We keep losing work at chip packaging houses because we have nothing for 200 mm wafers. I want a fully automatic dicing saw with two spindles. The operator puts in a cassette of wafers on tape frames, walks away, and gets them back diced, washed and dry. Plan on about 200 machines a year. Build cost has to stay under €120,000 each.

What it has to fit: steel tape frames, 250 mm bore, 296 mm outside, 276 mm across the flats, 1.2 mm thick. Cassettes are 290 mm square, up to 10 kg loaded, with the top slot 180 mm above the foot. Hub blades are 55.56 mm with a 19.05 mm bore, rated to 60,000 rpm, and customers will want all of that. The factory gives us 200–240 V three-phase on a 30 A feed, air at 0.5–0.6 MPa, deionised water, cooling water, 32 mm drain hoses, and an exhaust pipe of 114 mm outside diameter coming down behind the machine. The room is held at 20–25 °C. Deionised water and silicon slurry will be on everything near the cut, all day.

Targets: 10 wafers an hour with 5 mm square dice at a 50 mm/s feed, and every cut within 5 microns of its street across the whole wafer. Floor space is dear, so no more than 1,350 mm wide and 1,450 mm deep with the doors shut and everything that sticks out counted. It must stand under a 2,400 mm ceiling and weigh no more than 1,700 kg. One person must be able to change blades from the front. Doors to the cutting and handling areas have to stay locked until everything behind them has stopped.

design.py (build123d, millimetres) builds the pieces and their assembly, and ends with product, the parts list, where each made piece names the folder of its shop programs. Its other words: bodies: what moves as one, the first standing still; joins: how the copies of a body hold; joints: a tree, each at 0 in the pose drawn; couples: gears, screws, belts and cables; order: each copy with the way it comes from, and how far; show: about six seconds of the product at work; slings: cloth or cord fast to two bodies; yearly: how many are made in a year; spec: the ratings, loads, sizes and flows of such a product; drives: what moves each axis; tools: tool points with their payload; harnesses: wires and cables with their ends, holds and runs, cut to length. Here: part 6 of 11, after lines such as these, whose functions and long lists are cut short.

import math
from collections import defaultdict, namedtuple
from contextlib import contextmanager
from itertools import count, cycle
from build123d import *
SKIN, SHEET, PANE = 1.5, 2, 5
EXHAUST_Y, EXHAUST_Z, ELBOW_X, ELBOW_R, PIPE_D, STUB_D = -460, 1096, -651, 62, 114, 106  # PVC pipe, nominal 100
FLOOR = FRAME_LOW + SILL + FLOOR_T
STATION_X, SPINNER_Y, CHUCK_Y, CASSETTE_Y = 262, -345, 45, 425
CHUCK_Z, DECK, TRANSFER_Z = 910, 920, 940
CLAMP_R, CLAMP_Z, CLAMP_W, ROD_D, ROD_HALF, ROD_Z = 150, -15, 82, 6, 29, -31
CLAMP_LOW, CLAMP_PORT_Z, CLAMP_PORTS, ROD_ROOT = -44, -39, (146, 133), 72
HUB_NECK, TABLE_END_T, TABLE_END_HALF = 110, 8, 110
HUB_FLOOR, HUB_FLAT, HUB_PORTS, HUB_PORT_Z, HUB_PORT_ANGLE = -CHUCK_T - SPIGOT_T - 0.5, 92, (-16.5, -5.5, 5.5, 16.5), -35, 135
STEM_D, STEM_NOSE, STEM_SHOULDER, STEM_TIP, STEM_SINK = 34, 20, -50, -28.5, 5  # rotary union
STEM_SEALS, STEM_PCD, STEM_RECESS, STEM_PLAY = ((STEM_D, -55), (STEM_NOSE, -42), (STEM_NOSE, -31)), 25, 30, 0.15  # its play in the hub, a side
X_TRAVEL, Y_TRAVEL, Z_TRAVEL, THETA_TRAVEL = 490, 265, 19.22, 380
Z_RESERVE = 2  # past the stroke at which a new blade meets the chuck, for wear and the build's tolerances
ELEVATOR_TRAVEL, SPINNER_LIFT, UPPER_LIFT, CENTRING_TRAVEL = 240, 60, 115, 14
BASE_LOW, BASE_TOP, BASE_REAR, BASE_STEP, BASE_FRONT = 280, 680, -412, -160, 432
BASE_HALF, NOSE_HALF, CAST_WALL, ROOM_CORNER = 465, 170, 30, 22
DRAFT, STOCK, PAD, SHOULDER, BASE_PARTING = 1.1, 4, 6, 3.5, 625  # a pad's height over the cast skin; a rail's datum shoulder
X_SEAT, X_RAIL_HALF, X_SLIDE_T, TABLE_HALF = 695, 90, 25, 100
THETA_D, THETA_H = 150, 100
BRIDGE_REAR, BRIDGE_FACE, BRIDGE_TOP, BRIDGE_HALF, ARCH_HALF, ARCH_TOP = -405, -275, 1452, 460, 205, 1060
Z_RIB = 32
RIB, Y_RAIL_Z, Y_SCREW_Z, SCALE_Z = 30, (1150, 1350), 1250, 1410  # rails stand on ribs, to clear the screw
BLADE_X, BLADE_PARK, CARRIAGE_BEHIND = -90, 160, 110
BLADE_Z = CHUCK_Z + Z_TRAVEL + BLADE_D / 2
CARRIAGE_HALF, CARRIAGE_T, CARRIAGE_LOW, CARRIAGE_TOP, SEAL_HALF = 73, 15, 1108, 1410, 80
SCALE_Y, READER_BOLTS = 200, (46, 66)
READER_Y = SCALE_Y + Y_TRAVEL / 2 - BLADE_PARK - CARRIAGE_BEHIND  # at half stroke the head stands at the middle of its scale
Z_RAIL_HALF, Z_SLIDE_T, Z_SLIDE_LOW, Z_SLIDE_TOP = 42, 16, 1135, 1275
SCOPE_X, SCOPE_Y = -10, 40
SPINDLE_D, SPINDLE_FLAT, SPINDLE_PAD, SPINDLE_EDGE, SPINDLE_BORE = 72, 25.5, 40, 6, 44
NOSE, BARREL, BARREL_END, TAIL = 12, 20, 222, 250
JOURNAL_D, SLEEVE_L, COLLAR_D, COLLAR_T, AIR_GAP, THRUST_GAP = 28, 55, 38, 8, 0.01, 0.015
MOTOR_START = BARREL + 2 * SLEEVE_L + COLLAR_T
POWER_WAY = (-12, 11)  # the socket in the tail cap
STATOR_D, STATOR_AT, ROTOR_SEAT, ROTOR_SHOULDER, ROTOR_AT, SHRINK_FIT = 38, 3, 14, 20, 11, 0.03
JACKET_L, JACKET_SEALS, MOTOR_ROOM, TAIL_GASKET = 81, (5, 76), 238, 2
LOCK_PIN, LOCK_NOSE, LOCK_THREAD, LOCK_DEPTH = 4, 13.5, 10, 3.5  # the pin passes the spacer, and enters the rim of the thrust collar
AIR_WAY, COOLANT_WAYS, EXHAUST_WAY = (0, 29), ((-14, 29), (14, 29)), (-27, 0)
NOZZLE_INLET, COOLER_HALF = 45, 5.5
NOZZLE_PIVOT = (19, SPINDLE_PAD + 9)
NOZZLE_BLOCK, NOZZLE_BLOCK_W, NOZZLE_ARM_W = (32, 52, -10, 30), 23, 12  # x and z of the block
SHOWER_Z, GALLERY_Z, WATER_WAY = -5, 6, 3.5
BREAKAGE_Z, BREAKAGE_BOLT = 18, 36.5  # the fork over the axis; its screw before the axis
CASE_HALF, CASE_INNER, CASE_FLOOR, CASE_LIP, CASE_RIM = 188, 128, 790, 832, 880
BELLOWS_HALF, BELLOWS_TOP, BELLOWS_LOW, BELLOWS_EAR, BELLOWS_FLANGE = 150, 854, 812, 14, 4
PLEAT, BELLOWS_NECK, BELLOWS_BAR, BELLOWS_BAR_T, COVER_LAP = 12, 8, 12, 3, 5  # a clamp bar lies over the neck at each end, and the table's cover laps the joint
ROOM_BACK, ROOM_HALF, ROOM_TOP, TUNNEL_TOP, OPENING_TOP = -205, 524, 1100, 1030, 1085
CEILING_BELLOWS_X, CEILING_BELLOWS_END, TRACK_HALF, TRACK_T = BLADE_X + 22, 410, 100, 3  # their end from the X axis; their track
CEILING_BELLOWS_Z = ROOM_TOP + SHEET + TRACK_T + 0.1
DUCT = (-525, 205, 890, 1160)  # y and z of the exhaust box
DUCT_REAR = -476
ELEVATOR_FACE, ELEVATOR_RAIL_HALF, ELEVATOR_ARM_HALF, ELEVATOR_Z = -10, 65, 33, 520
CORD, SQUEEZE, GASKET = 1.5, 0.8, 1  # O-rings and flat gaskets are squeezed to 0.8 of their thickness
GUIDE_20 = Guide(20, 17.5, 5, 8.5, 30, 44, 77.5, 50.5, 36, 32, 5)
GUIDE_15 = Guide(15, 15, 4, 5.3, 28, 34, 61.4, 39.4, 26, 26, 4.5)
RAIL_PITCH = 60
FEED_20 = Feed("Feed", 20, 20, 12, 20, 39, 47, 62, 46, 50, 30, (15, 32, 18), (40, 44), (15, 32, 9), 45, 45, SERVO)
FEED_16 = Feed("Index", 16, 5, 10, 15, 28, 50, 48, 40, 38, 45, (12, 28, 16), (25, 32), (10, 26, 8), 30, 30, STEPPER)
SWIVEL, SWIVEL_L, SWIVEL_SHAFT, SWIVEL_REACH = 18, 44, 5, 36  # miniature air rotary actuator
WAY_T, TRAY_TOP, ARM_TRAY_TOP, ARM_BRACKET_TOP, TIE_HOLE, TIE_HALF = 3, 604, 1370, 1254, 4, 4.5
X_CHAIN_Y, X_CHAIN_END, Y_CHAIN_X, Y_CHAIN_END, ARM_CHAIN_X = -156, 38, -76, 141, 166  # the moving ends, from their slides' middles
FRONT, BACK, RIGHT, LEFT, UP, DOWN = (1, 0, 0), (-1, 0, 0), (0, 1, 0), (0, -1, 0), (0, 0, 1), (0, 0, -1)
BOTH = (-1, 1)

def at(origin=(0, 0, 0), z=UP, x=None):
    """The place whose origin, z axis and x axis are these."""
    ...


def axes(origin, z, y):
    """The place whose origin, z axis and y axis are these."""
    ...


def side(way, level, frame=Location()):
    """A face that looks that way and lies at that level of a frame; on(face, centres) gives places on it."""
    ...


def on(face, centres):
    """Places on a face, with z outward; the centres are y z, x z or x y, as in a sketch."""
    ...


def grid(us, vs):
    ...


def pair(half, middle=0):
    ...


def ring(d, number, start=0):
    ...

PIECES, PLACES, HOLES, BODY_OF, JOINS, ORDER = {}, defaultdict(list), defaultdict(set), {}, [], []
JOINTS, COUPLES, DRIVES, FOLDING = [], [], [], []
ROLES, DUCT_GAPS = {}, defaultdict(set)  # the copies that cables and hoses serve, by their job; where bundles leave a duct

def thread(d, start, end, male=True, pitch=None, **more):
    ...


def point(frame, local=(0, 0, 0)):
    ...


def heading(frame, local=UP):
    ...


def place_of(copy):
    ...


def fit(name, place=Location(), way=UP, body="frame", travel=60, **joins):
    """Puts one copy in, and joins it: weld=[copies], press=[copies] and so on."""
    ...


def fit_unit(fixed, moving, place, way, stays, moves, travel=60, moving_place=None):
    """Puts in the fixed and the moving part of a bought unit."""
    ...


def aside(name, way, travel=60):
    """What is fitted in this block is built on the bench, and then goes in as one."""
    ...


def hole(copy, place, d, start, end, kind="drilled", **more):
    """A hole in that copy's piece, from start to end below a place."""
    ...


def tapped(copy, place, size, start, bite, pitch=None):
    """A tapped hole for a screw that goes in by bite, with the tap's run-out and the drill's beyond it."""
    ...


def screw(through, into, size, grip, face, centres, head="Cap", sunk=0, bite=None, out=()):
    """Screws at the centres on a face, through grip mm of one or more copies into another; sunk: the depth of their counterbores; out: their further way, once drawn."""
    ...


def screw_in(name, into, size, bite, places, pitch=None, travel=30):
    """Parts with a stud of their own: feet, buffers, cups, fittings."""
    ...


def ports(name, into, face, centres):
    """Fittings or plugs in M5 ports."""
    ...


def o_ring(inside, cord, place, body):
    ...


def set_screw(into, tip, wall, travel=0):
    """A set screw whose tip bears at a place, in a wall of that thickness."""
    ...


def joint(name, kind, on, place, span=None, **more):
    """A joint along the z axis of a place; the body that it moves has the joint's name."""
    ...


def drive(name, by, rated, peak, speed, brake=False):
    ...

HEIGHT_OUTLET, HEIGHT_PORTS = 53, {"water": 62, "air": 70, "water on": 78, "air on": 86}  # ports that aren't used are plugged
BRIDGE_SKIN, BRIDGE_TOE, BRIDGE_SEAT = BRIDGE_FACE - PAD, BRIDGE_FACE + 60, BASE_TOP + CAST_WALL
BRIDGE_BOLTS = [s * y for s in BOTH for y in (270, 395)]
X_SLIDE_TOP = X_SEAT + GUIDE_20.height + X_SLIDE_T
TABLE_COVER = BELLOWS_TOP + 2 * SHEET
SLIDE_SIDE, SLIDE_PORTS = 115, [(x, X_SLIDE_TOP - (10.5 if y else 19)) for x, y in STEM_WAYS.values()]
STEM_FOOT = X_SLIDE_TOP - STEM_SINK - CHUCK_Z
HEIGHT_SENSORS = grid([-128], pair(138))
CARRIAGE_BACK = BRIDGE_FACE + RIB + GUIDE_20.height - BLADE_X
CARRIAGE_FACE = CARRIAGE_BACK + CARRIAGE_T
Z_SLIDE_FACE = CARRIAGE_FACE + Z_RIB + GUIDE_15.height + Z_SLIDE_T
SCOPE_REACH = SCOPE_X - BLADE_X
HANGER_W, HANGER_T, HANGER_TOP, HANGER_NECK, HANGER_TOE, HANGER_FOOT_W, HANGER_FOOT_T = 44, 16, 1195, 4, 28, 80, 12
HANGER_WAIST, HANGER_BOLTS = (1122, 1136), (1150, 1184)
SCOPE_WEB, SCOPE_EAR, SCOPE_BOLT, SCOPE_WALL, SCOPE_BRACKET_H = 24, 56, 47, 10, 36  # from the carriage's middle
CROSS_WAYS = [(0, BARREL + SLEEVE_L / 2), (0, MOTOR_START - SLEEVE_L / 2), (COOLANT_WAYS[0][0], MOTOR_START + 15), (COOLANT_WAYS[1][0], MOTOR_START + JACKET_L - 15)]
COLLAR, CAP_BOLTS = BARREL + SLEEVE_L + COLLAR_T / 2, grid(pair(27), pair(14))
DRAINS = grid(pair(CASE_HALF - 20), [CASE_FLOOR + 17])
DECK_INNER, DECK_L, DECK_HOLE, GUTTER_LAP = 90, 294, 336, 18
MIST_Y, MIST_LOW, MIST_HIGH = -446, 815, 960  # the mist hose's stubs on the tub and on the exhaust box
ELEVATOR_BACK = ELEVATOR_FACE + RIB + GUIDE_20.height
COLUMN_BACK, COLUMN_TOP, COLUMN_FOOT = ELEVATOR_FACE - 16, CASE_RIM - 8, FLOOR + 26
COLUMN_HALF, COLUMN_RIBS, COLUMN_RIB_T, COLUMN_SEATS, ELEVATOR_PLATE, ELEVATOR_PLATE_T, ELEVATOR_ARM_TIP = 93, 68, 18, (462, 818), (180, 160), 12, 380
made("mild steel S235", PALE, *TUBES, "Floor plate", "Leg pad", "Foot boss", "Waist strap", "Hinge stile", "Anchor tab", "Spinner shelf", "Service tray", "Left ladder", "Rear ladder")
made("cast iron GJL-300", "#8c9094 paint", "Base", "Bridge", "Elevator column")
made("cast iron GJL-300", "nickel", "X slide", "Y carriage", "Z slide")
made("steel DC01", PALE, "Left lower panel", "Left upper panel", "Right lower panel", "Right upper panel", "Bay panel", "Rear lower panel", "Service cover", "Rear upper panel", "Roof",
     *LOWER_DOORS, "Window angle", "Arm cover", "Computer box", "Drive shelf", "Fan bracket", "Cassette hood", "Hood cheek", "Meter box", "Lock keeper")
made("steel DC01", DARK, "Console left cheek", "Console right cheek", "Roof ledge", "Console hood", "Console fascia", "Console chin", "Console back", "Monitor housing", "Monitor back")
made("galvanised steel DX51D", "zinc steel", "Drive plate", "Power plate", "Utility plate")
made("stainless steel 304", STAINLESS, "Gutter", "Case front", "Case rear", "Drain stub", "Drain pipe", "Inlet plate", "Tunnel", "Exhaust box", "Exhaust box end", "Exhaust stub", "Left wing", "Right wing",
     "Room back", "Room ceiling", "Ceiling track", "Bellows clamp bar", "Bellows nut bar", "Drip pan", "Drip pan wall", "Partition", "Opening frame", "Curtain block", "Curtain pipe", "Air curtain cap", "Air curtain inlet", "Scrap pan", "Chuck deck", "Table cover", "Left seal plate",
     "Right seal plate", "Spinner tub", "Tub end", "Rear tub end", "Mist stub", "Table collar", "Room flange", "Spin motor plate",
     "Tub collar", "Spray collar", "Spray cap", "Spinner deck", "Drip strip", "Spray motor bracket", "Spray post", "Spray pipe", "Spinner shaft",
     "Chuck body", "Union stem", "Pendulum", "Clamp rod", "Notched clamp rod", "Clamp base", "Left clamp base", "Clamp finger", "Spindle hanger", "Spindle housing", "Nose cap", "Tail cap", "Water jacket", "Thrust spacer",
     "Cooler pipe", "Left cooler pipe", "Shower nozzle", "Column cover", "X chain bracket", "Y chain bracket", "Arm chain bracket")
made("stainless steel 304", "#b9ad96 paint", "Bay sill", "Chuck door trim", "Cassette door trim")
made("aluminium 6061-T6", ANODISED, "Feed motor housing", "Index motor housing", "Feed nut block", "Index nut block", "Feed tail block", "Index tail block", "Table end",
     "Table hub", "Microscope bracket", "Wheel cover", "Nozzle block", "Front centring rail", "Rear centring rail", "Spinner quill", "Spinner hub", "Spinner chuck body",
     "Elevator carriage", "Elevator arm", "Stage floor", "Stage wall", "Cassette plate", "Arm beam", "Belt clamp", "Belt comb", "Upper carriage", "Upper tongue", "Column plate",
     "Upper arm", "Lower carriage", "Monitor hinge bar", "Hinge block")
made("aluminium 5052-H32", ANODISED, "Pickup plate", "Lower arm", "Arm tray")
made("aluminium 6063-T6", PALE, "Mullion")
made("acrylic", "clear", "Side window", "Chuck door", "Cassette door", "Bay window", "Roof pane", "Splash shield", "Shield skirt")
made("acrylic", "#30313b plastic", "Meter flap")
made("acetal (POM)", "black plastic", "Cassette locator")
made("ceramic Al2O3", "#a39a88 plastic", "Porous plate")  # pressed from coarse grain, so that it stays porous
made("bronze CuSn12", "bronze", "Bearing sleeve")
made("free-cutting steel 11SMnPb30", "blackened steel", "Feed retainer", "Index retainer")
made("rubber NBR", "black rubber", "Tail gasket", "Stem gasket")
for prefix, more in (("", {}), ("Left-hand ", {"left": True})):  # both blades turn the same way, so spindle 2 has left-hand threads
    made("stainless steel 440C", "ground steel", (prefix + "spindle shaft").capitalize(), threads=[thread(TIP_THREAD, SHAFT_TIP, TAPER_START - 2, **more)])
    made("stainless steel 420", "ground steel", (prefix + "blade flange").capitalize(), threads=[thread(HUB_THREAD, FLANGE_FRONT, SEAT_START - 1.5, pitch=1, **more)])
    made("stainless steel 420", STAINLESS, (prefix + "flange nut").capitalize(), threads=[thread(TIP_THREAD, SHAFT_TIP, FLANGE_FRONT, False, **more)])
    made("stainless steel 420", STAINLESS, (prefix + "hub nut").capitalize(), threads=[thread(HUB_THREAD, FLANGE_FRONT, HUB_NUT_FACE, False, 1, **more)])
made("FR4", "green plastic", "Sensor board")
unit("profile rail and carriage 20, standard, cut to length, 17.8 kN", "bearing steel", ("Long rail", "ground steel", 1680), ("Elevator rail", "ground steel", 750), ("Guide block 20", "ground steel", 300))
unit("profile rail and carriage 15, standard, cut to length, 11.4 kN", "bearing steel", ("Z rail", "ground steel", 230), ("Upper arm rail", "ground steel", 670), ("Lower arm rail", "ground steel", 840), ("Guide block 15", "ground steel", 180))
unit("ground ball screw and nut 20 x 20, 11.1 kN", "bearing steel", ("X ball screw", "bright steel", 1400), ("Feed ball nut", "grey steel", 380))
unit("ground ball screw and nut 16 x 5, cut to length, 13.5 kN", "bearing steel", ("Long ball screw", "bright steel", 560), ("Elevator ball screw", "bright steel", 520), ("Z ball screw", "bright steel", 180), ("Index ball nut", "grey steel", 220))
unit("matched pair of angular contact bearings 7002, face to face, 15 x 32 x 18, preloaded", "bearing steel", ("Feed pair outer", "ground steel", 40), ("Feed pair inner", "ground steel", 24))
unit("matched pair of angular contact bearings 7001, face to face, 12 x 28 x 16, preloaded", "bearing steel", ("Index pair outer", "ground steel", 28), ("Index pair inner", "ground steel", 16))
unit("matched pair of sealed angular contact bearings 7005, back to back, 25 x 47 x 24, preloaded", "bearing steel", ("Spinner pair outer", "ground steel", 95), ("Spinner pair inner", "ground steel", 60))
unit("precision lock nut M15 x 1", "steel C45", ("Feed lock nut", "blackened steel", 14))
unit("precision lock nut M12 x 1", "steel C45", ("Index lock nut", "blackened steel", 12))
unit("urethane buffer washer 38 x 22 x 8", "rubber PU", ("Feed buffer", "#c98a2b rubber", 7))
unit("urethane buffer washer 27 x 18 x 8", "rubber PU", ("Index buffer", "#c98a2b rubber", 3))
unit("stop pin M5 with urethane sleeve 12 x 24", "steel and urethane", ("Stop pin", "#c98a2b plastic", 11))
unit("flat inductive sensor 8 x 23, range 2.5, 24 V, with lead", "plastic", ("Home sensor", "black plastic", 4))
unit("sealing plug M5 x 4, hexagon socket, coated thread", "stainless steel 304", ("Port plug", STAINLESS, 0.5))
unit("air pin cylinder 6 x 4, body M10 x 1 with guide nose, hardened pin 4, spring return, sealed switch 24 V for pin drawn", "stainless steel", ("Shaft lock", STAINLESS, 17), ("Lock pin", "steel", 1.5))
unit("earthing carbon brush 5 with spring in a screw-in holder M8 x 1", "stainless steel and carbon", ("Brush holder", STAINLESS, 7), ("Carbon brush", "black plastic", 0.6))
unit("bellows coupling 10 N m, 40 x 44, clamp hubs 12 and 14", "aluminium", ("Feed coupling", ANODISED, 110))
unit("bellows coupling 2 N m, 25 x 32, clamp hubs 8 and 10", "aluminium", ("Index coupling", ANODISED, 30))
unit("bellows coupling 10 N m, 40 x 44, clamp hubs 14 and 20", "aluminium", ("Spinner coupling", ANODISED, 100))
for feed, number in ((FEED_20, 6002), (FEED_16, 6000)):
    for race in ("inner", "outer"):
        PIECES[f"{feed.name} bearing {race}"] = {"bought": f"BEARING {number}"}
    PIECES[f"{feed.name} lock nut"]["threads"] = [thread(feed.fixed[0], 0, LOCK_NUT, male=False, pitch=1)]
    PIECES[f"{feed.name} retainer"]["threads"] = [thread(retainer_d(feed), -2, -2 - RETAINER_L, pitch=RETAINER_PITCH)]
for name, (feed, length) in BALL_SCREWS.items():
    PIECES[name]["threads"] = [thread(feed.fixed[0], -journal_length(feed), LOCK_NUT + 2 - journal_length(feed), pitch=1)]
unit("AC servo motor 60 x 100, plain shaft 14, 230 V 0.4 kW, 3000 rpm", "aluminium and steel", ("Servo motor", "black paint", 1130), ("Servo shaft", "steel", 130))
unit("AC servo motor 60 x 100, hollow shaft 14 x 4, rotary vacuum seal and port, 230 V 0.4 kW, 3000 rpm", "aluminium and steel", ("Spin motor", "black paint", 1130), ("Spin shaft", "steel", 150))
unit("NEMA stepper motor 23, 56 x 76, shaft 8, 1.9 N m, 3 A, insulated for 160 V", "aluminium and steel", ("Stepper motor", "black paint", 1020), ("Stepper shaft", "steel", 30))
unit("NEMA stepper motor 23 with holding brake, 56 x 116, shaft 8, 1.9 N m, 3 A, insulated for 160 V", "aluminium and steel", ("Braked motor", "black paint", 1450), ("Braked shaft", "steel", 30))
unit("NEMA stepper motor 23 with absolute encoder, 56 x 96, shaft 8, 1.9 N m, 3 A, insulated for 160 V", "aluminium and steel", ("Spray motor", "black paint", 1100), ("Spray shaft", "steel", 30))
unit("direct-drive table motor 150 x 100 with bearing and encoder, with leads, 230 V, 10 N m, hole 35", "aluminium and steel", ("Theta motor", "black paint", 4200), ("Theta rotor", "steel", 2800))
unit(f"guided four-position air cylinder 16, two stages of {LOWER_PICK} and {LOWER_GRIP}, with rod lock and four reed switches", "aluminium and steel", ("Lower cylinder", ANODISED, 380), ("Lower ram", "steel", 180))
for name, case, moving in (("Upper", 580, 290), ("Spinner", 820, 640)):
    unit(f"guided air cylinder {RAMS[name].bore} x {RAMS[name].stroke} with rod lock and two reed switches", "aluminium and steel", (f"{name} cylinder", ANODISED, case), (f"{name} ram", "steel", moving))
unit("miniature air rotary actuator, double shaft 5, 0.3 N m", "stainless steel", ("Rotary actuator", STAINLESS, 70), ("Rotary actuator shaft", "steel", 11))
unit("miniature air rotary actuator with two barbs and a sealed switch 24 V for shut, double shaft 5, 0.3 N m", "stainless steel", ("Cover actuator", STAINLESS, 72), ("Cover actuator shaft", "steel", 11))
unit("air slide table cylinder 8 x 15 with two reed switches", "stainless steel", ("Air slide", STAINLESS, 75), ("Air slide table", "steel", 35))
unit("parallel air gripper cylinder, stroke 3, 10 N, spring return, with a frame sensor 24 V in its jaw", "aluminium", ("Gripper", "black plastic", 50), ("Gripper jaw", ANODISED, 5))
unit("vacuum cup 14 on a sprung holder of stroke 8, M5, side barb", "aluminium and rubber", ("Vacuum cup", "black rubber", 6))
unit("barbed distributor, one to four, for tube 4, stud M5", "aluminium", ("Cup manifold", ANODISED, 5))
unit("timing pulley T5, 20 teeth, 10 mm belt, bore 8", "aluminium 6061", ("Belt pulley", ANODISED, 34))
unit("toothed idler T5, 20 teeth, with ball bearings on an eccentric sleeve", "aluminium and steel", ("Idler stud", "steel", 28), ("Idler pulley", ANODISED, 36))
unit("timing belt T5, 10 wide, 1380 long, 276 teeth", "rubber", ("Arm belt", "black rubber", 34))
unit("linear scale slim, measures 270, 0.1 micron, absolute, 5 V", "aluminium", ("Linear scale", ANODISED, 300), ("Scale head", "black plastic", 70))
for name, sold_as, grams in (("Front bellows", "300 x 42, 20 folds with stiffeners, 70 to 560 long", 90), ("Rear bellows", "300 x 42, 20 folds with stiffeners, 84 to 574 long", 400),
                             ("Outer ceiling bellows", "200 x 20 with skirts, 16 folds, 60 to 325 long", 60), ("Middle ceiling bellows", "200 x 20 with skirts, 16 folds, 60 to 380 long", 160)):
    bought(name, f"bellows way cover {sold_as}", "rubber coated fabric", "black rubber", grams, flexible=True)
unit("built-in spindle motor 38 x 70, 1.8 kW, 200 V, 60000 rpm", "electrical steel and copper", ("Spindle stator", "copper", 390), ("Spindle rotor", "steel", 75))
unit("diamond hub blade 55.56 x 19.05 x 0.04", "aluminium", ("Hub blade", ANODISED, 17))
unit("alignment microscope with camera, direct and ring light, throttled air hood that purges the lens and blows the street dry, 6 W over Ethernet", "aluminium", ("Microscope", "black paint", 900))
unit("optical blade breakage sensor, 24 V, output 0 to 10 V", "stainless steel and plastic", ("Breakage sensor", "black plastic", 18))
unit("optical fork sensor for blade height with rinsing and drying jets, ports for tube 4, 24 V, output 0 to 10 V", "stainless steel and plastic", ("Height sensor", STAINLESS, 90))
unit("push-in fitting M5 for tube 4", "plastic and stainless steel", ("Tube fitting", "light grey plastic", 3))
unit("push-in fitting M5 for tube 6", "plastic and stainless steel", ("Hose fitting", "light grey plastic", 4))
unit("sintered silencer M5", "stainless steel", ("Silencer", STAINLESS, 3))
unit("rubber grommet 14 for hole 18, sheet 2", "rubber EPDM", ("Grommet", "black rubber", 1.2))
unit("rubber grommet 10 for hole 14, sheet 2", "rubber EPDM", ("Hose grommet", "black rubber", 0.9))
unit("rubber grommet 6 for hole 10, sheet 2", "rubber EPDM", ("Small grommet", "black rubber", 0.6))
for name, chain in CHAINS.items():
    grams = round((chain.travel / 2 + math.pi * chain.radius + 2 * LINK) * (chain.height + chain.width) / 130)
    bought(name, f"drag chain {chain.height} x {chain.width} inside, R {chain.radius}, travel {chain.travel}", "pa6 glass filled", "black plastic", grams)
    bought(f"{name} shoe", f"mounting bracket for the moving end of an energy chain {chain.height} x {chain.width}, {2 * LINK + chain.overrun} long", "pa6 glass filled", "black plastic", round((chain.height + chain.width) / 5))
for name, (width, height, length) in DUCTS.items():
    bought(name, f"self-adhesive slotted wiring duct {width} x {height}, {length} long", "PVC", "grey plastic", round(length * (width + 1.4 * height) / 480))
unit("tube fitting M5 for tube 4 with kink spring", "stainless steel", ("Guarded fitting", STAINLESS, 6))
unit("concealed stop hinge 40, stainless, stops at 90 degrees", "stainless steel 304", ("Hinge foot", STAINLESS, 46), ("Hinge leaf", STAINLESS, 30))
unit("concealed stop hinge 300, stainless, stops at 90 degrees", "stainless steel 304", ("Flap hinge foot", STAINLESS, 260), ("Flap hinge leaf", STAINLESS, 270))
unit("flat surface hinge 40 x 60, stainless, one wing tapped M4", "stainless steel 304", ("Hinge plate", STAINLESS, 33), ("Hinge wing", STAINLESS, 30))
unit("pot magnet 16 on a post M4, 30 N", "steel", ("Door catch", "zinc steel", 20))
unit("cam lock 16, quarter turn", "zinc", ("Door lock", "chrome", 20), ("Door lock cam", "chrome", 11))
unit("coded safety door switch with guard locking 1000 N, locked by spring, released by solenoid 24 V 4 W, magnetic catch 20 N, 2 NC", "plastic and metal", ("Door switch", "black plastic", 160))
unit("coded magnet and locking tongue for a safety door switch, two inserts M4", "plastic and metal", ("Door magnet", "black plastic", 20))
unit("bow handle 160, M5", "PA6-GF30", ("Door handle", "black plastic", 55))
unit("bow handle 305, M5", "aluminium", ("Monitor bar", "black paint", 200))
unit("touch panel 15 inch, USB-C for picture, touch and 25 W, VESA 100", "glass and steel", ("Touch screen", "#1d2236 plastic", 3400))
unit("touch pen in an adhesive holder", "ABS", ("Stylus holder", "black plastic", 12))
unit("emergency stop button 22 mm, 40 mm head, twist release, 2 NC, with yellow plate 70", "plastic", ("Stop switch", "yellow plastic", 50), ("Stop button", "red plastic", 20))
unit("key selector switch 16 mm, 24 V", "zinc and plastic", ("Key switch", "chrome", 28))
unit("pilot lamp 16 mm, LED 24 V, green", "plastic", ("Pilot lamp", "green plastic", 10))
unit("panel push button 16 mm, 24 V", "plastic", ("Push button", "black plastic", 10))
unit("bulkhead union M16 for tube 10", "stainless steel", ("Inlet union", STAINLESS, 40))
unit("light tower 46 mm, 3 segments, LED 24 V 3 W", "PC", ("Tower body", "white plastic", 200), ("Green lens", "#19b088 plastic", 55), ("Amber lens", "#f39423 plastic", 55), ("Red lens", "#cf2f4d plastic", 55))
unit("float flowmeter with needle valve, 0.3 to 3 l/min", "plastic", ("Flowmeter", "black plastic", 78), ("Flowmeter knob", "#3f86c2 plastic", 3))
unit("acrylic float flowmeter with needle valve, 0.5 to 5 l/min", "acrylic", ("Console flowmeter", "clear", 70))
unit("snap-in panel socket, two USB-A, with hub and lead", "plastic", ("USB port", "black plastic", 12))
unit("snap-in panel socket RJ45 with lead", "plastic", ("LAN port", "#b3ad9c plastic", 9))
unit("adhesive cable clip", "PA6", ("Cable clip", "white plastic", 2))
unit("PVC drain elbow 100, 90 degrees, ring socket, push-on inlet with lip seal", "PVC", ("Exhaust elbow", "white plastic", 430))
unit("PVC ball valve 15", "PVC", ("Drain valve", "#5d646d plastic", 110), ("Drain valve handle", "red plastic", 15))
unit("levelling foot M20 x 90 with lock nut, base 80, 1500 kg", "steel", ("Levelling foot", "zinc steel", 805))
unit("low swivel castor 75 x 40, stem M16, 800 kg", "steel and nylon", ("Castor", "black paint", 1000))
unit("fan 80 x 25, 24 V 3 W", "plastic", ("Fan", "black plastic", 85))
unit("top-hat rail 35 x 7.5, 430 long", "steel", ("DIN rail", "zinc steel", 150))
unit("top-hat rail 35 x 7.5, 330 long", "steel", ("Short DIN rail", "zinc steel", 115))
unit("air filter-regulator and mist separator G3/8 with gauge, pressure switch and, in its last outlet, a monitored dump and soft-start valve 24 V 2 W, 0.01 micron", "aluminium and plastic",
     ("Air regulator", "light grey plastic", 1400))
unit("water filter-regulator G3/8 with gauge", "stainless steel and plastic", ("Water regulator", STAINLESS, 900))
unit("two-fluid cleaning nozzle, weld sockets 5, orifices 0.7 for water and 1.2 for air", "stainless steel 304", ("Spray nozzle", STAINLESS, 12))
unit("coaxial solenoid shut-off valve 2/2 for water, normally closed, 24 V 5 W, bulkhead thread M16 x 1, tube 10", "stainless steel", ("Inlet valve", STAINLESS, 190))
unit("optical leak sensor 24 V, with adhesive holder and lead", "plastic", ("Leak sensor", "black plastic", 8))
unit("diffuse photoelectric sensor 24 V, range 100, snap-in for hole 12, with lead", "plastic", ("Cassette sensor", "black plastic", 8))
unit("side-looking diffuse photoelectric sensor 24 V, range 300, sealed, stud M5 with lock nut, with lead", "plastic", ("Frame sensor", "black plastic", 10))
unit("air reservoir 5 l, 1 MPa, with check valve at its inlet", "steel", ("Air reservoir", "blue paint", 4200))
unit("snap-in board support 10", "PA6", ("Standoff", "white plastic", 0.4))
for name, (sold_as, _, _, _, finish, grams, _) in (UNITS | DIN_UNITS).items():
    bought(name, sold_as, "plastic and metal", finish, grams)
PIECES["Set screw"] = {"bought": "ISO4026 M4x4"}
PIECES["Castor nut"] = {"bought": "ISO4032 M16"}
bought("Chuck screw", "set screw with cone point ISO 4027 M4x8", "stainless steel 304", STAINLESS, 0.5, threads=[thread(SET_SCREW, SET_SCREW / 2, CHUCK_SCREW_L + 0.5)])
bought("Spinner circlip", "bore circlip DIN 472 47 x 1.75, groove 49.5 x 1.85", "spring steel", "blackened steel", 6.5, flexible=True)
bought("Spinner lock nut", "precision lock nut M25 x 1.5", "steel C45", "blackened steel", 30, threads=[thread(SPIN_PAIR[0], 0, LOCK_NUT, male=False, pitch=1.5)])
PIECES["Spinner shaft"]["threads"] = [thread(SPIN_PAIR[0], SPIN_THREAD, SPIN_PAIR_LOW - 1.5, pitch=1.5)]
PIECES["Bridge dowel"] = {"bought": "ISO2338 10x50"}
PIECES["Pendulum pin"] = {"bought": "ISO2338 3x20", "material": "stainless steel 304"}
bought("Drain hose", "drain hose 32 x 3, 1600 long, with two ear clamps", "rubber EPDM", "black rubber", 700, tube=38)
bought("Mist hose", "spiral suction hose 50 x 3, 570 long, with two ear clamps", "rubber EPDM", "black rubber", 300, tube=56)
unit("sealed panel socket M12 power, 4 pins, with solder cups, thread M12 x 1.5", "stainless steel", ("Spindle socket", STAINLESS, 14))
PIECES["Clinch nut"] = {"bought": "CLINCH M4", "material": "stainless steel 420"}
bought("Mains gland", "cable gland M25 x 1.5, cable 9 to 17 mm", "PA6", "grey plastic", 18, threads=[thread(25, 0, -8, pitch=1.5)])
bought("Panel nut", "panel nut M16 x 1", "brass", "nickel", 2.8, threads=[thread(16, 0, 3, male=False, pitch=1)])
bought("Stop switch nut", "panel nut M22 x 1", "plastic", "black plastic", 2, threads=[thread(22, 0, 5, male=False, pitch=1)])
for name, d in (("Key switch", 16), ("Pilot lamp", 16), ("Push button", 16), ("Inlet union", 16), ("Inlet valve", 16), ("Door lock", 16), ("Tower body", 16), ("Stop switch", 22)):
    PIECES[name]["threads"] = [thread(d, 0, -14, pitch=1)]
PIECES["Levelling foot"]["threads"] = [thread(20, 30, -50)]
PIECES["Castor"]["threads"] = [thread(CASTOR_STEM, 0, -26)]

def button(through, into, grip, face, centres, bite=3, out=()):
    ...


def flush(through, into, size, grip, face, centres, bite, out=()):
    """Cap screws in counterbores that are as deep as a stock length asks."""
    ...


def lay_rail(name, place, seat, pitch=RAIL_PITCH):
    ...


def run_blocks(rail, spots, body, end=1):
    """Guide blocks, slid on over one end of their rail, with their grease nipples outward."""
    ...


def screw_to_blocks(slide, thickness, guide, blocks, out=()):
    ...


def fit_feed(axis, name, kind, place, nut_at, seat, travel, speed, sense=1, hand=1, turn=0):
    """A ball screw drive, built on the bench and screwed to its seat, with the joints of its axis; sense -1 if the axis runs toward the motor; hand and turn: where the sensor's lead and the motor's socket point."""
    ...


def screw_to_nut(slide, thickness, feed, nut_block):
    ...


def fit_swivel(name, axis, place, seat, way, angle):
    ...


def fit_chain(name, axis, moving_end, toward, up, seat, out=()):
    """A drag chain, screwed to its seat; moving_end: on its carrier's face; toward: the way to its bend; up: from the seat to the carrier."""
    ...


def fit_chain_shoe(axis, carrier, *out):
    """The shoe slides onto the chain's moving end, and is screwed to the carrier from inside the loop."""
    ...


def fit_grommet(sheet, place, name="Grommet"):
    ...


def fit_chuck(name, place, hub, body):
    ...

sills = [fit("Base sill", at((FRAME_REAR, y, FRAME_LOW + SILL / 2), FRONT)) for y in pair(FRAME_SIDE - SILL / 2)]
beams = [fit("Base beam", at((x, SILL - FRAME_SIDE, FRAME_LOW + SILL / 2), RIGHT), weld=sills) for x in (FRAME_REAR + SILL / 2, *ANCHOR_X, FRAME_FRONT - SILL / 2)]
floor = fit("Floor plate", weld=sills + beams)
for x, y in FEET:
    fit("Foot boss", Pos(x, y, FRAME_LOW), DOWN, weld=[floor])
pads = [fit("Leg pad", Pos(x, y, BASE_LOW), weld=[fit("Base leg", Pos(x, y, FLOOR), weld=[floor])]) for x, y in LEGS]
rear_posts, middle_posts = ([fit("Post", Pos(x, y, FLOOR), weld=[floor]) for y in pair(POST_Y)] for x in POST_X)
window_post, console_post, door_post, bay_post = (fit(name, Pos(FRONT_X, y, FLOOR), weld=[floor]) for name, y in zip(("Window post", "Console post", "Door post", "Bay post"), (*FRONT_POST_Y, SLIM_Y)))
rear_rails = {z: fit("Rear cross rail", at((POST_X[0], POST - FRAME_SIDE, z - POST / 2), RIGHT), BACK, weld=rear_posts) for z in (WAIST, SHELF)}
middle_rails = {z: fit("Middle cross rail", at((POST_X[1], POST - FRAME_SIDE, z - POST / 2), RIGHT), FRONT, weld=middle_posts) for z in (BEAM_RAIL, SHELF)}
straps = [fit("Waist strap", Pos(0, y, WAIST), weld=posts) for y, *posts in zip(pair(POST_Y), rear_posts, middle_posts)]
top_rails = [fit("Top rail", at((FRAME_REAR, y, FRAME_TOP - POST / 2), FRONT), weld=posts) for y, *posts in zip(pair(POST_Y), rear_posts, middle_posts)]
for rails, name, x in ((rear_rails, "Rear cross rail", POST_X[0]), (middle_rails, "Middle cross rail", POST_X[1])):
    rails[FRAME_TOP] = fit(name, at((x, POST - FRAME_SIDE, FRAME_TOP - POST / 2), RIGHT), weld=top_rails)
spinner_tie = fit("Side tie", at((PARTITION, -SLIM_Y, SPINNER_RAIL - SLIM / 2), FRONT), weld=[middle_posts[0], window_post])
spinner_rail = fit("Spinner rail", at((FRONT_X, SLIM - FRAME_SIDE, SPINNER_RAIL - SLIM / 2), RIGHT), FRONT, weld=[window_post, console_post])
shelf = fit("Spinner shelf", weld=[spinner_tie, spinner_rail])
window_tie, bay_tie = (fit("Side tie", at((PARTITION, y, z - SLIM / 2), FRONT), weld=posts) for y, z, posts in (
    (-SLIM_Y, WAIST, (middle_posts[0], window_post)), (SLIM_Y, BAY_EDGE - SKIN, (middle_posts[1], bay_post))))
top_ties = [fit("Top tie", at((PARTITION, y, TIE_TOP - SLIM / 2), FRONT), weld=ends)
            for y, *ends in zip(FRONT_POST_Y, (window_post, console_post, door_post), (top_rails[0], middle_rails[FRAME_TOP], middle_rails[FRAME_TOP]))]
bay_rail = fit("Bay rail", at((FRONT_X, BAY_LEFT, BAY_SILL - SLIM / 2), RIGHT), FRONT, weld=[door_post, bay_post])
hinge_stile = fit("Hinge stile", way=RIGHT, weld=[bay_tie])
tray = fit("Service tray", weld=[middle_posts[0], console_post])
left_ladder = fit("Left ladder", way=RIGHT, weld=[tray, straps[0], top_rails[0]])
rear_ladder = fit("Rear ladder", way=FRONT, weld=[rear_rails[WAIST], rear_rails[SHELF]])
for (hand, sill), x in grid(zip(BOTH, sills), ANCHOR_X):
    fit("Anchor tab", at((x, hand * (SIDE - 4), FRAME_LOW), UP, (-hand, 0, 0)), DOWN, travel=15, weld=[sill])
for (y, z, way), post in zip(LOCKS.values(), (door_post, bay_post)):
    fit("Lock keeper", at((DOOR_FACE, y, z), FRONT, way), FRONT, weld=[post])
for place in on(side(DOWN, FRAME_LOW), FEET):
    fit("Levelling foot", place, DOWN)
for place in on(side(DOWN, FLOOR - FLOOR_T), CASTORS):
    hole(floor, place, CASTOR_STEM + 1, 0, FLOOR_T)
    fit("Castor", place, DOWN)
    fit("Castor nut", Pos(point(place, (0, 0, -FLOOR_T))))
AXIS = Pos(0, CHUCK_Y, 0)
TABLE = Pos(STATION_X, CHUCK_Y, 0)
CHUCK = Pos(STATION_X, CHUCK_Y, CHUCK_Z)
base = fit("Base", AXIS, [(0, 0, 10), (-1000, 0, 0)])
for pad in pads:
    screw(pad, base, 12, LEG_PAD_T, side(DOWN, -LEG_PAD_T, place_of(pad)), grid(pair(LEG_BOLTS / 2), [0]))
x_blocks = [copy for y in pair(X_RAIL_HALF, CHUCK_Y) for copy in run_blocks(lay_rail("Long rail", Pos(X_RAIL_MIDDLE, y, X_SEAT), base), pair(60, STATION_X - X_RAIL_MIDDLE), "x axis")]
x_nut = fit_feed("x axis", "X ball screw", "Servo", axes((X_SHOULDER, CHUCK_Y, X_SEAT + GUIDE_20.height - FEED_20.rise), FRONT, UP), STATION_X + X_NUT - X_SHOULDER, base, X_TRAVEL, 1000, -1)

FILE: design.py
with aside("water case", [(0, 0, 90), (110, 0, 0), (0, 0, 220)]):  # TIG welded and leak-tested
    gutters = [fit("Gutter", Pos((BASE_FRONT + BASE_REAR) / 2, CHUCK_Y, 0) * Rot(0, 0, angle)) for angle in (180, 0)]
    case_front, case_rear = fit("Case front", AXIS, FRONT, weld=gutters), fit("Case rear", AXIS, BACK, weld=gutters)
    tunnel = fit("Tunnel", AXIS, weld=[*gutters, case_rear])
    for place in on(side(BACK, BASE_REAR - SHEET, AXIS), DRAINS):
        fit("Drain pipe", place, BACK, weld=[case_rear])
    exhaust_box = fit("Exhaust box", way=BACK, weld=[case_rear])
    for y in (DUCT[0], DUCT[1] - SHEET):
        fit("Exhaust box end", Pos(0, y, 0), BACK, weld=[exhaust_box, case_rear])
    exhaust_stub = fit("Exhaust stub", at((DUCT_REAR, EXHAUST_Y, EXHAUST_Z), BACK), BACK, weld=[exhaust_box])
    mist_inlet = fit("Mist stub", at((BASE_REAR, MIST_Y, MIST_HIGH), FRONT), FRONT, weld=[case_rear])
for wall, way, x in ((case_front, FRONT, BASE_FRONT + SHEET), (case_rear, BACK, BASE_REAR - SHEET)):
    screw(wall, base, 5, SHEET, side(way, x, AXIS), grid(pair(145), [BASE_TOP - 16]))
X_GROMMET = (BASE_REAR - SHEET, CHUCK_Y, 772)
x_grommet = fit_grommet(case_rear, at(X_GROMMET, BACK))

with aside("table", UP, 200):
    x_slide = fit("X slide", TABLE, body="x axis")
    fit("Stem gasket", CHUCK * Pos(0, 0, STEM_FOOT - (1 + SQUEEZE) * GASKET / 2), body="x axis")
    stem = fit("Union stem", CHUCK, body="x axis")
    screw(x_slide, stem, 4, X_SLIDE_T - STEM_SINK, side(DOWN, X_SLIDE_TOP - X_SLIDE_T, TABLE), ring(STEM_PCD, 2), bite=8)  # beside the ways, with their heads under the slide
    for d, z in STEM_SEALS:
        o_ring(d - 2 * CORD, CORD, CHUCK * Pos(0, 0, z), "x axis")
    theta_motor, theta_rotor = fit_unit("Theta motor", "Theta rotor", TABLE * Pos(0, 0, X_SLIDE_TOP), UP, "x axis", "theta", 140)
    flush(x_slide, theta_motor, 6, X_SLIDE_T, side(DOWN, X_SLIDE_TOP - X_SLIDE_T, TABLE), ring(130, 4, 45), 9)
    table_ends = [fit("Table end", TABLE * Rot(0, 0, angle), body="x axis") for angle in (0, 180)]
    for end in table_ends:
        screw(x_slide, end, 4, X_SLIDE_T, side(DOWN, X_SLIDE_TOP - X_SLIDE_T, place_of(end)), grid([TABLE_HALF - TABLE_END_T / 2], pair(58)), bite=5)
screw_to_blocks(x_slide, X_SLIDE_T, GUIDE_20, x_blocks)
screw_to_nut(x_slide, X_SLIDE_T, FEED_20, x_nut)
slide_ports = ports("Tube fitting", x_slide, side(LEFT, -SLIDE_SIDE, TABLE), SLIDE_PORTS)
fit_chain("X chain", "x axis", (STATION_X + X_CHAIN_END, X_CHAIN_Y, X_SLIDE_TOP), FRONT, UP, tray, [(0, -150, 0), (450, 0, 0)])
x_bracket = fit("X chain bracket", TABLE * Pos(0, 0, X_SLIDE_TOP), LEFT, "x axis")
button(x_bracket, x_slide, WAY_T, side(UP, X_SLIDE_TOP + WAY_T, TABLE), grid((27, 60), [7 - SLIDE_SIDE]), 6)
fit_chain_shoe("x axis", x_bracket, (0, -150, 0))
joint("theta", "hinge", "x axis", CHUCK, pair(THETA_TRAVEL / 2))
drive("theta", [theta_motor, theta_rotor], 10, 30, 360)

FRONT_BELLOWS, REAR_BELLOWS = BASE_FRONT - STATION_X - TABLE_HALF, STATION_X - TABLE_HALF - BASE_REAR
WALL_HOLES, BELLOWS_HOLES = ([((k / (number - 1) - 0.5) * (2 * BELLOWS_HALF + BELLOWS_EAR), 0) for k in range(number)] for number in (4, 5))

for name, x, path, end, wall, hand, far in (("Rear bellows", BASE_REAR, [(0, 0, 60), (220, 0, 0), (0, 0, 100)], table_ends[1], case_rear, -1, BASE_REAR),
                                            ("Front bellows", STATION_X + TABLE_HALF, [(0, 0, 120)], table_ends[0], case_front, 1, BASE_FRONT)):
    bellows = fit(name, Pos(x, CHUCK_Y, BELLOWS_LOW), path)
    fixed, moving = (at((x + way * BELLOWS_FLANGE, CHUCK_Y, BELLOWS_TOP + SHEET - BELLOWS_BAR / 2), UP, (way, 0, 0)) for x, way in ((far, -hand), (STATION_X + hand * TABLE_HALF, hand)))
    button([wall, bellows], fit("Bellows nut bar", fixed, path), SHEET + BELLOWS_FLANGE, side(BACK, -SHEET - BELLOWS_FLANGE, fixed), WALL_HOLES)
    button([fit("Bellows clamp bar", moving, body="x axis"), bellows], end, BELLOWS_BAR_T + BELLOWS_FLANGE, side(FRONT, BELLOWS_BAR_T, moving), BELLOWS_HOLES, 5, [(0, 0, 60)])
    FOLDING.append([bellows, "frame", "x axis"])
with aside("table cover", UP):
    table_cover = fit("Table cover", TABLE, body="x axis")
    fit("Table collar", TABLE * Pos(0, 0, TABLE_COVER), body="x axis", weld=[table_cover])  # welded tight all round
    height_sensors = [fit("Height sensor", TABLE * Pos(*spot, TABLE_COVER), body="x axis") for spot in HEIGHT_SENSORS]
    for sensor in height_sensors:
        screw(sensor, table_cover, 3, 4, side(UP, 4, place_of(sensor)), grid([42], pair(5)), bite=2)
        hole(table_cover, place_of(sensor) * Pos(HEIGHT_OUTLET, 0, 0), 6.5, 0, SHEET)
for end in table_ends:
    button(table_cover, end, SHEET, side(UP, TABLE_COVER, place_of(end)), grid([TABLE_HALF - TABLE_END_T / 2], pair(110)), 6)

clamp_ports, hub_ports = [], []
with aside("hub", UP):
    hub = fit("Table hub", CHUCK, body="theta")
    for k in range(4):
        clamp, hand = CHUCK * Rot(0, 0, 90 * k), 1 if k % 2 else -1
        for y in pair(ROD_HALF):
            rod_place = clamp * at((0, y, ROD_Z), FRONT)
            hole(hub, rod_place, ROD_D, -HUB_FLAT, 3 - ROD_ROOT, "reamed")
            fit("Notched clamp rod" if hand * y < 0 else "Clamp rod", rod_place, heading(clamp, FRONT), "theta", press=[hub])
        clamp_base = fit("Clamp base" if hand > 0 else "Left clamp base", clamp, heading(clamp, FRONT), "theta")
        set_screw(clamp_base, clamp * at((sum(CLAMP_PORTS) / 2, -hand * ROD_HALF, ROD_Z - ROD_D / 2), DOWN), ROD_Z - ROD_D / 2 - CLAMP_LOW)
        fit_swivel("Rotary actuator", f"clamp {k + 1}", clamp * Pos(CLAMP_R, 0, CLAMP_Z), clamp_base, RIGHT, 70)
        finger = fit("Clamp finger", clamp, body=f"clamp {k + 1}")
        for tip in on(side(FRONT, CLAMP_R + SWIVEL_SHAFT / 2, clamp), grid(pair(31), [CLAMP_Z])):
            set_screw(finger, tip, 5.5)
        for name, x in list(zip(("Guarded fitting", "Tube fitting"), CLAMP_PORTS))[::-hand]:
            clamp_ports += ports(name, clamp_base, side((0, hand, 0), hand * CLAMP_W / 2, clamp), [(x, CLAMP_PORT_Z)])
    for angle in (HUB_PORT_ANGLE, HUB_PORT_ANGLE + 180):
        hub_ports += ports("Tube fitting", hub, side(FRONT, HUB_FLAT, CHUCK * Rot(0, 0, angle)), grid(HUB_PORTS, [HUB_PORT_Z]))
flush(hub, theta_rotor, 6, CHUCK_Z + HUB_FLOOR - X_SLIDE_TOP - THETA_H, side(UP, HUB_FLOOR, CHUCK), ring(90, 4), 9)
fit_chuck("Chuck body", CHUCK, hub, "theta")

# ---------------------------------------------------------------- fitting: elevator

BAY = Pos(0, CASSETTE_Y, 0)
with aside("elevator", [(0, 0, 25), (160, 0, 0), (0, 0, 600)]):
    column = fit("Elevator column", BAY)
    elevator_blocks = [copy for y in pair(ELEVATOR_RAIL_HALF, CASSETTE_Y)
                       for copy in run_blocks(lay_rail("Elevator rail", at((ELEVATOR_FACE + RIB, y, ELEVATOR_Z + ELEVATOR_TRAVEL / 2), FRONT, UP), column, 2 * RAIL_PITCH), [-ELEVATOR_TRAVEL / 2], "elevator")]
    elevator_nut = fit_feed("elevator", "Elevator ball screw", "Braked", axes((ELEVATOR_FACE + FEED_16.low, CASSETTE_Y, ELEVATOR_Z - 90), UP, FRONT), 20, column, ELEVATOR_TRAVEL, 100, turn=90)
for x in (ELEVATOR_FACE - 96, ELEVATOR_FACE + 52):
    screw(column, floor, 10, COLUMN_FOOT - FLOOR, side(UP, COLUMN_FOOT, BAY), grid([x], pair(65)), sunk=4, bite=8)

# ---------------------------------------------------------------- fitting: cutting room, bridge, Y and Z axes, spindles

with aside("cutting room", [(0, 0, 100), (310, 0, 0)]):
    wings = [fit(name, AXIS) for name in ("Left wing", "Right wing")]
    room_back = fit("Room back", AXIS, BACK, weld=wings)
    ceiling = fit("Room ceiling", AXIS, weld=[*wings, room_back])
    room_flange = fit("Room flange", AXIS, FRONT, weld=[*wings, ceiling])
    track = fit("Ceiling track", AXIS, weld=[ceiling])  # spot welds
for wing, gutter, hand in zip(wings, gutters, BOTH):
    button(wing, gutter, SHEET, side((0, -hand, 0), hand * (CASE_HALF - 2 * SHEET), AXIS), grid((-157, 50), [CASE_RIM - GUTTER_LAP / 2]), out=[(0, -hand * 40, 0), (0, 0, 80)])
JOINS.append([room_back, tunnel, "glue"])  # silicone sealant
CURTAIN_GROMMET = (ROOM_BACK - SHEET, -490, DECK + 10)
curtain_grommet = fit_grommet(room_back, at(CURTAIN_GROMMET, BACK), "Small grommet")


def fit_spindle(n, hand, body):
    """An air spindle with its blade and blade cover."""
    centre, inward, outward, turns = (BLADE_X, CHUCK_Y + hand * BLADE_PARK, BLADE_Z), (0, -hand, 0), (0, hand, 0), f"spindle {n}"
    place, guard = axes(centre, outward, UP), Pos(centre)
    shaft_name, flange, flange_nut, hub_nut = (("Left-hand " * (hand > 0) + name).capitalize() for name in ("spindle shaft", "blade flange", "flange nut", "hub nut"))
    housing = fit("Spindle housing", place, body=body)
    ROLES[f"purge {n}"], = ports("Tube fitting", housing, side(RIGHT, SPINDLE_PAD, place), CROSS_WAYS[:1])  # clean air for the microscope
    ports("Port plug", housing, side(RIGHT, SPINDLE_PAD, place), CROSS_WAYS[1:])
    ports("Port plug", housing, side(BACK, -SPINDLE_D / 2, place), [(0, COLLAR)])
    fit("Bearing sleeve", place * Pos(0, 0, BARREL), inward, body)
    nose = fit("Nose cap", place, inward, body)
    flush(nose, housing, 4, BARREL - NOSE, side(DOWN, NOSE, place), CAP_BOLTS, 7)
    shaft = fit(shaft_name, place, outward, turns, TAIL)
    fit("Thrust spacer", place * Pos(0, 0, BARREL + SLEEVE_L), outward, body, BARREL_END)
    fit("Bearing sleeve", place * at((0, 0, MOTOR_START), DOWN), outward, body, BARREL_END)
    rotor = fit("Spindle rotor", place * Pos(0, 0, MOTOR_START + ROTOR_AT), outward, turns, 100, press=[shaft])
    with aside(f"stator {n}", outward, 100):
        jacket = fit("Water jacket", place * Pos(0, 0, MOTOR_START), body=body)
        stator = fit("Spindle stator", place * Pos(0, 0, MOTOR_START + STATOR_AT), outward, body, 80, press=[jacket])
        for z in JACKET_SEALS:
            o_ring(SPINDLE_BORE - 2 * CORD, CORD, place * Pos(0, 0, MOTOR_START + z), body)
    fit("Tail gasket", place * Pos(0, 0, BARREL_END - (1 - SQUEEZE) * TAIL_GASKET / 2), outward, body)
    tail, end = fit("Tail cap", place, outward, body), side(UP, TAIL, place)
    flush(tail, housing, 4, TAIL - BARREL_END, end, CAP_BOLTS, 7)
    ROLES[f"bearing {n}"], ROLES[f"flow {n}"], ROLES[f"return {n}"] = ports("Hose fitting", tail, end, (AIR_WAY, *COOLANT_WAYS))
    ports("Silencer", tail, end, [EXHAUST_WAY])
    screw_in("Spindle socket", tail, 12, 8, on(end, [POWER_WAY]), 1.5)
    brush, lock = place * Pos(0, 0, TAIL), place * at((SPINDLE_D / 2, 0, COLLAR), FRONT)
    for fixed, moving, seat, spot, size, bite, moves in (("Brush holder", "Carbon brush", tail, brush, 8, 12, body), ("Shaft lock", "Lock pin", housing, lock, 10, LOCK_THREAD, f"lock {n}")):
        PIECES[fixed]["threads"] = [thread(size, 0, -bite, pitch=1)]
        tapped(seat, spot, size, 0, bite + 5, 1)
        parts = fit_unit(fixed, moving, spot, heading(spot), body, moves, 50)
    joint(f"lock {n}", "slide", body, lock * Rot(180, 0, 0), [0, 4])  # it holds the shaft for a blade change
    drive(f"lock {n}", parts, 10, 14, 50)
    for name in (flange, flange_nut, "Hub blade", hub_nut):
        fit(name, place, inward, turns)
    joint(turns, "hinge", body, at(centre, RIGHT))
    drive(turns, [stator, rotor], 0.286, 0.4, 360000)
    cover = fit("Wheel cover", guard, inward, body)
    flush(cover, nose, 3, 2 * NOSE, side(inward, -hand * NOSE, guard), [(-26, 26), (4, 35)], 5)
    fit_swivel("Cover actuator", f"nozzles {n}", guard * Pos(NOZZLE_PIVOT[0], hand * (SWIVEL_REACH - 6), NOZZLE_PIVOT[1]), housing, LEFT, 45)
    with aside(f"nozzle block {n}", inward):
        nozzles = fit("Nozzle block", guard, body=f"nozzles {n}")
        fit("Shower nozzle", guard * at((NOZZLE_BLOCK[0], 0, SHOWER_Z), BACK), BACK, f"nozzles {n}", press=[nozzles])
        ports("Port plug", nozzles, side(RIGHT, NOZZLE_BLOCK_W / 2, guard), [(NOZZLE_INLET, GALLERY_Z)])
        sensor = guard * at((0, 0, BREAKAGE_Z), inward)
        screw(fit("Breakage sensor", sensor, inward, f"nozzles {n}"), nozzles, 3, 5, side(UP, NOZZLE_BLOCK_W / 2 + 5, sensor), [(BREAKAGE_BOLT, 0)], sunk=3.5)
    ORDER[-1]["turn"] = {"at": point(guard, (NOZZLE_PIVOT[0], 0, NOZZLE_PIVOT[1])), "axis": LEFT, "angle": 30}  # it goes on swung open
    set_screw(nozzles, guard * Pos(NOZZLE_PIVOT[0], 0, NOZZLE_PIVOT[1] + SWIVEL_SHAFT / 2), 4.5)
    for name, y in zip(("Left cooler pipe", "Cooler pipe"), pair(COOLER_HALF)):
        fit(name, guard * Pos(0, y, 0), DOWN, f"nozzles {n}", glue=[nozzles])  # retaining compound
    ROLES[f"cutting {n}"], = ports("Hose fitting", nozzles, side(UP, NOZZLE_BLOCK[3], guard), [(NOZZLE_INLET, 0)])
    return housing

HEADS, Z_MIDDLE = ((1, -1), (2, 1)), (Z_SLIDE_LOW + Z_SLIDE_TOP) / 2  # number, and hand: -1 on the left


def head_place(hand):
    return Pos(BLADE_X, CHUCK_Y + hand * (BLADE_PARK + CARRIAGE_BEHIND), 0)


def fit_slides(n, hand, bridge, y_rails):
    """A Y axis with its scale, and the Z axis on its carriage."""
    head, y_axis, z_axis = head_place(hand), f"y{n} axis", f"z{n} axis"
    y_blocks = [copy for rail in y_rails for copy in run_blocks(rail, pair(40, hand * (BLADE_PARK + CARRIAGE_BEHIND)), y_axis, hand)]
    y_nut = fit_feed(y_axis, "Long ball screw", "Stepper", axes((BRIDGE_FACE + FEED_16.low, CHUCK_Y + hand * 370, Y_SCREW_Z), (0, -hand, 0), FRONT), 20, bridge, Y_TRAVEL, 200, hand=-hand, turn=90)
    scale_place = Pos(BRIDGE_FACE + RIB, CHUCK_Y + hand * SCALE_Y, SCALE_Z)
    scale, reader = fit_unit("Linear scale", "Scale head", scale_place, FRONT, "frame", y_axis, moving_place=Pos(BRIDGE_FACE + RIB, point(head)[1] + hand * READER_Y, SCALE_Z))
    screw(scale, bridge, 4, 10, side(FRONT, 10, scale_place), grid(pair(190), [14]))
    with aside(f"carriage {n}", FRONT):
        carriage = fit("Y carriage", head, body=y_axis)
        seal = fit("Left seal plate" if hand < 0 else "Right seal plate", head, DOWN, y_axis)
        button(seal, carriage, SHEET, side(DOWN, CARRIAGE_LOW - SHEET, head), grid([CARRIAGE_BACK + CARRIAGE_T / 2], pair(60)), 6)
    screw_to_blocks(carriage, CARRIAGE_T, GUIDE_20, y_blocks)
    screw_to_nut(carriage, CARRIAGE_T, FEED_16, y_nut)
    flush(carriage, reader, 4, CARRIAGE_T, side(FRONT, CARRIAGE_FACE, head), [(hand * y, SCALE_Z - 9) for y in READER_BOLTS], 6)
    rails = [lay_rail("Z rail", head * at((CARRIAGE_FACE + Z_RIB, v, Z_MIDDLE - 7), FRONT, UP), carriage) for v in pair(Z_RAIL_HALF)]
    z_blocks = [copy for rail in rails for copy in run_blocks(rail, pair(34, 8), z_axis)]
    z_nut = fit_feed(z_axis, "Z ball screw", "Braked", head * axes((CARRIAGE_FACE + FEED_16.low, 0, Z_SLIDE_TOP + 15), DOWN, FRONT), 20, carriage, Z_TRAVEL + Z_RESERVE, 50, hand=-hand)
    slide = fit("Z slide", head, FRONT, z_axis)
    screw_to_blocks(slide, Z_SLIDE_T, GUIDE_15, z_blocks)
    screw_to_nut(slide, Z_SLIDE_T, FEED_16, z_nut)
    hanger = fit("Spindle hanger", head, DOWN, z_axis, 100)
    screw(hanger, slide, 6, HANGER_T, side(FRONT, Z_SLIDE_FACE + HANGER_T, head), grid(pair(12), HANGER_BOLTS))
    return seal, slide, hanger


def fit_head(n, hand, slide, hanger):
    """The spindle and the microscope on a Z slide."""
    head, z_axis, scope_z = head_place(hand), BODY_OF[slide], Z_MIDDLE + 1
    with aside(f"spindle {n}", [(0, 0, -5), (240, 0, 0)]):
        housing = fit_spindle(n, hand, z_axis)
    screw(hanger, housing, 6, HANGER_FOOT_T, side(UP, BLADE_Z + SPINDLE_PAD + HANGER_FOOT_T, head), grid(pair(20), pair(31)), bite=8)
    with aside(f"microscope {n}", UP, 160):
        scope = fit("Microscope", head * Pos(SCOPE_REACH, -hand * SCOPE_Y, BLADE_Z + 8), body=z_axis)
        bracket = fit("Microscope bracket", head * Pos(0, 0, scope_z) * Rot(90 + 90 * hand, 0, 0), BACK, z_axis)
        screw(bracket, scope, 5, SCOPE_WALL, side(BACK, SCOPE_REACH - 35, head), grid([-hand * SCOPE_BOLT], pair(9, scope_z)), bite=6)
    screw(bracket, slide, 5, SCOPE_WALL, side(FRONT, Z_SLIDE_FACE + SCOPE_WALL, head), grid([-hand * SCOPE_BOLT], pair(9, scope_z)))
    chain_bracket = fit("Y chain bracket", head * Pos(0, 0, CARRIAGE_TOP + WAY_T / 2) * Rot(90 - 90 * hand, 0, 0), body=f"y{n} axis")
    button(chain_bracket, f"Y carriage-{n}", WAY_T, side(UP, CARRIAGE_TOP + WAY_T, head), grid([CARRIAGE_BACK + CARRIAGE_T / 2], (hand * 36, hand * 56)), 6)


with aside("bridge", [(0, 0, 400), (0, 2 - CHUCK_Y, 0)]):
    bridge = fit("Bridge", AXIS)
    y_rails = [lay_rail("Long rail", at((BRIDGE_FACE + RIB, CHUCK_Y, z), FRONT, RIGHT), bridge) for z in Y_RAIL_Z]
    seals, z_slides, spindle_hangers = zip(*[fit_slides(n, hand, bridge, y_rails) for n, hand in HEADS])
screw(bridge, base, 12, CAST_WALL, side(UP, BRIDGE_SEAT, AXIS), grid([BRIDGE_REAR + 18], BRIDGE_BOLTS))
for s in BOTH:
    screw(bridge, base, 12, CAST_WALL, side(UP, BRIDGE_SEAT, AXIS), [(BRIDGE_FACE + 38, y) for y in BRIDGE_BOLTS if s * y > 0], out=[(0, 0, 10), (42, 0, 0), (0, s * 400, 0)])
for place in on(side(UP, BASE_TOP, AXIS), grid([BRIDGE_FACE + 48], pair(332))):
    hole(base, place, 10, 0, 20, "reamed")
    hole(bridge, place * Rot(180, 0, 0), 10, 0, CAST_WALL + 2 * STOCK, "reamed")
    fit("Bridge dowel", place * Pos(0, 0, -18), press=[base])
for (n, hand), slide, hanger in zip(HEADS, z_slides, spindle_hangers):
    fit_head(n, hand, slide, hanger)

SEAL_INNER, SEAL_OUTER = pair(SEAL_HALF, BLADE_PARK + CARRIAGE_BEHIND)
CEILING_HOLES = grid(pair(80, CEILING_BELLOWS_X), [ROOM_TOP + 30])
middle_bellows = fit("Middle ceiling bellows", at((CEILING_BELLOWS_X, CHUCK_Y - SEAL_INNER, CEILING_BELLOWS_Z), UP, RIGHT))
FOLDING.append([middle_bellows, "y1 axis", "y2 axis"])
for hand, seal in zip(BOTH, seals):
    outer = fit("Outer ceiling bellows", at((CEILING_BELLOWS_X, CHUCK_Y + hand * SEAL_OUTER, CEILING_BELLOWS_Z), UP, (0, hand, 0)))
    FOLDING.append([outer, "frame", BODY_OF[seal]])
    for bellows, seat, y, facing in ((outer, track, CEILING_BELLOWS_END, -1), (outer, seal, SEAL_OUTER, 1), (middle_bellows, seal, SEAL_INNER, -1)):
        button(bellows, seat, BELLOWS_FLANGE, side((0, hand * facing, 0), hand * (y + facing * BELLOWS_FLANGE), AXIS), CEILING_HOLES)

# ---------------------------------------------------------------- fitting: partition, cassette stage, decks, spinner

with aside("elevator carriage", [(20, 0, 0), (0, 0, 200)]):
    carriage = fit("Elevator carriage", BAY, body="elevator")
    elevator_arms = [fit("Elevator arm", Pos(0, y, 0), FRONT, "elevator") for y in pair(ELEVATOR_ARM_HALF, CASSETTE_Y)]
    for arm in elevator_arms:
        flush(carriage, arm, 5, ELEVATOR_PLATE_T, side(BACK, ELEVATOR_BACK, place_of(arm)), grid([0], (ELEVATOR_Z - 35, ELEVATOR_Z + 68)), 10)
screw_to_blocks(carriage, ELEVATOR_PLATE_T, GUIDE_20, elevator_blocks, [(60, 0, 0)])
screw_to_nut(carriage, ELEVATOR_PLATE_T, FEED_16, elevator_nut)
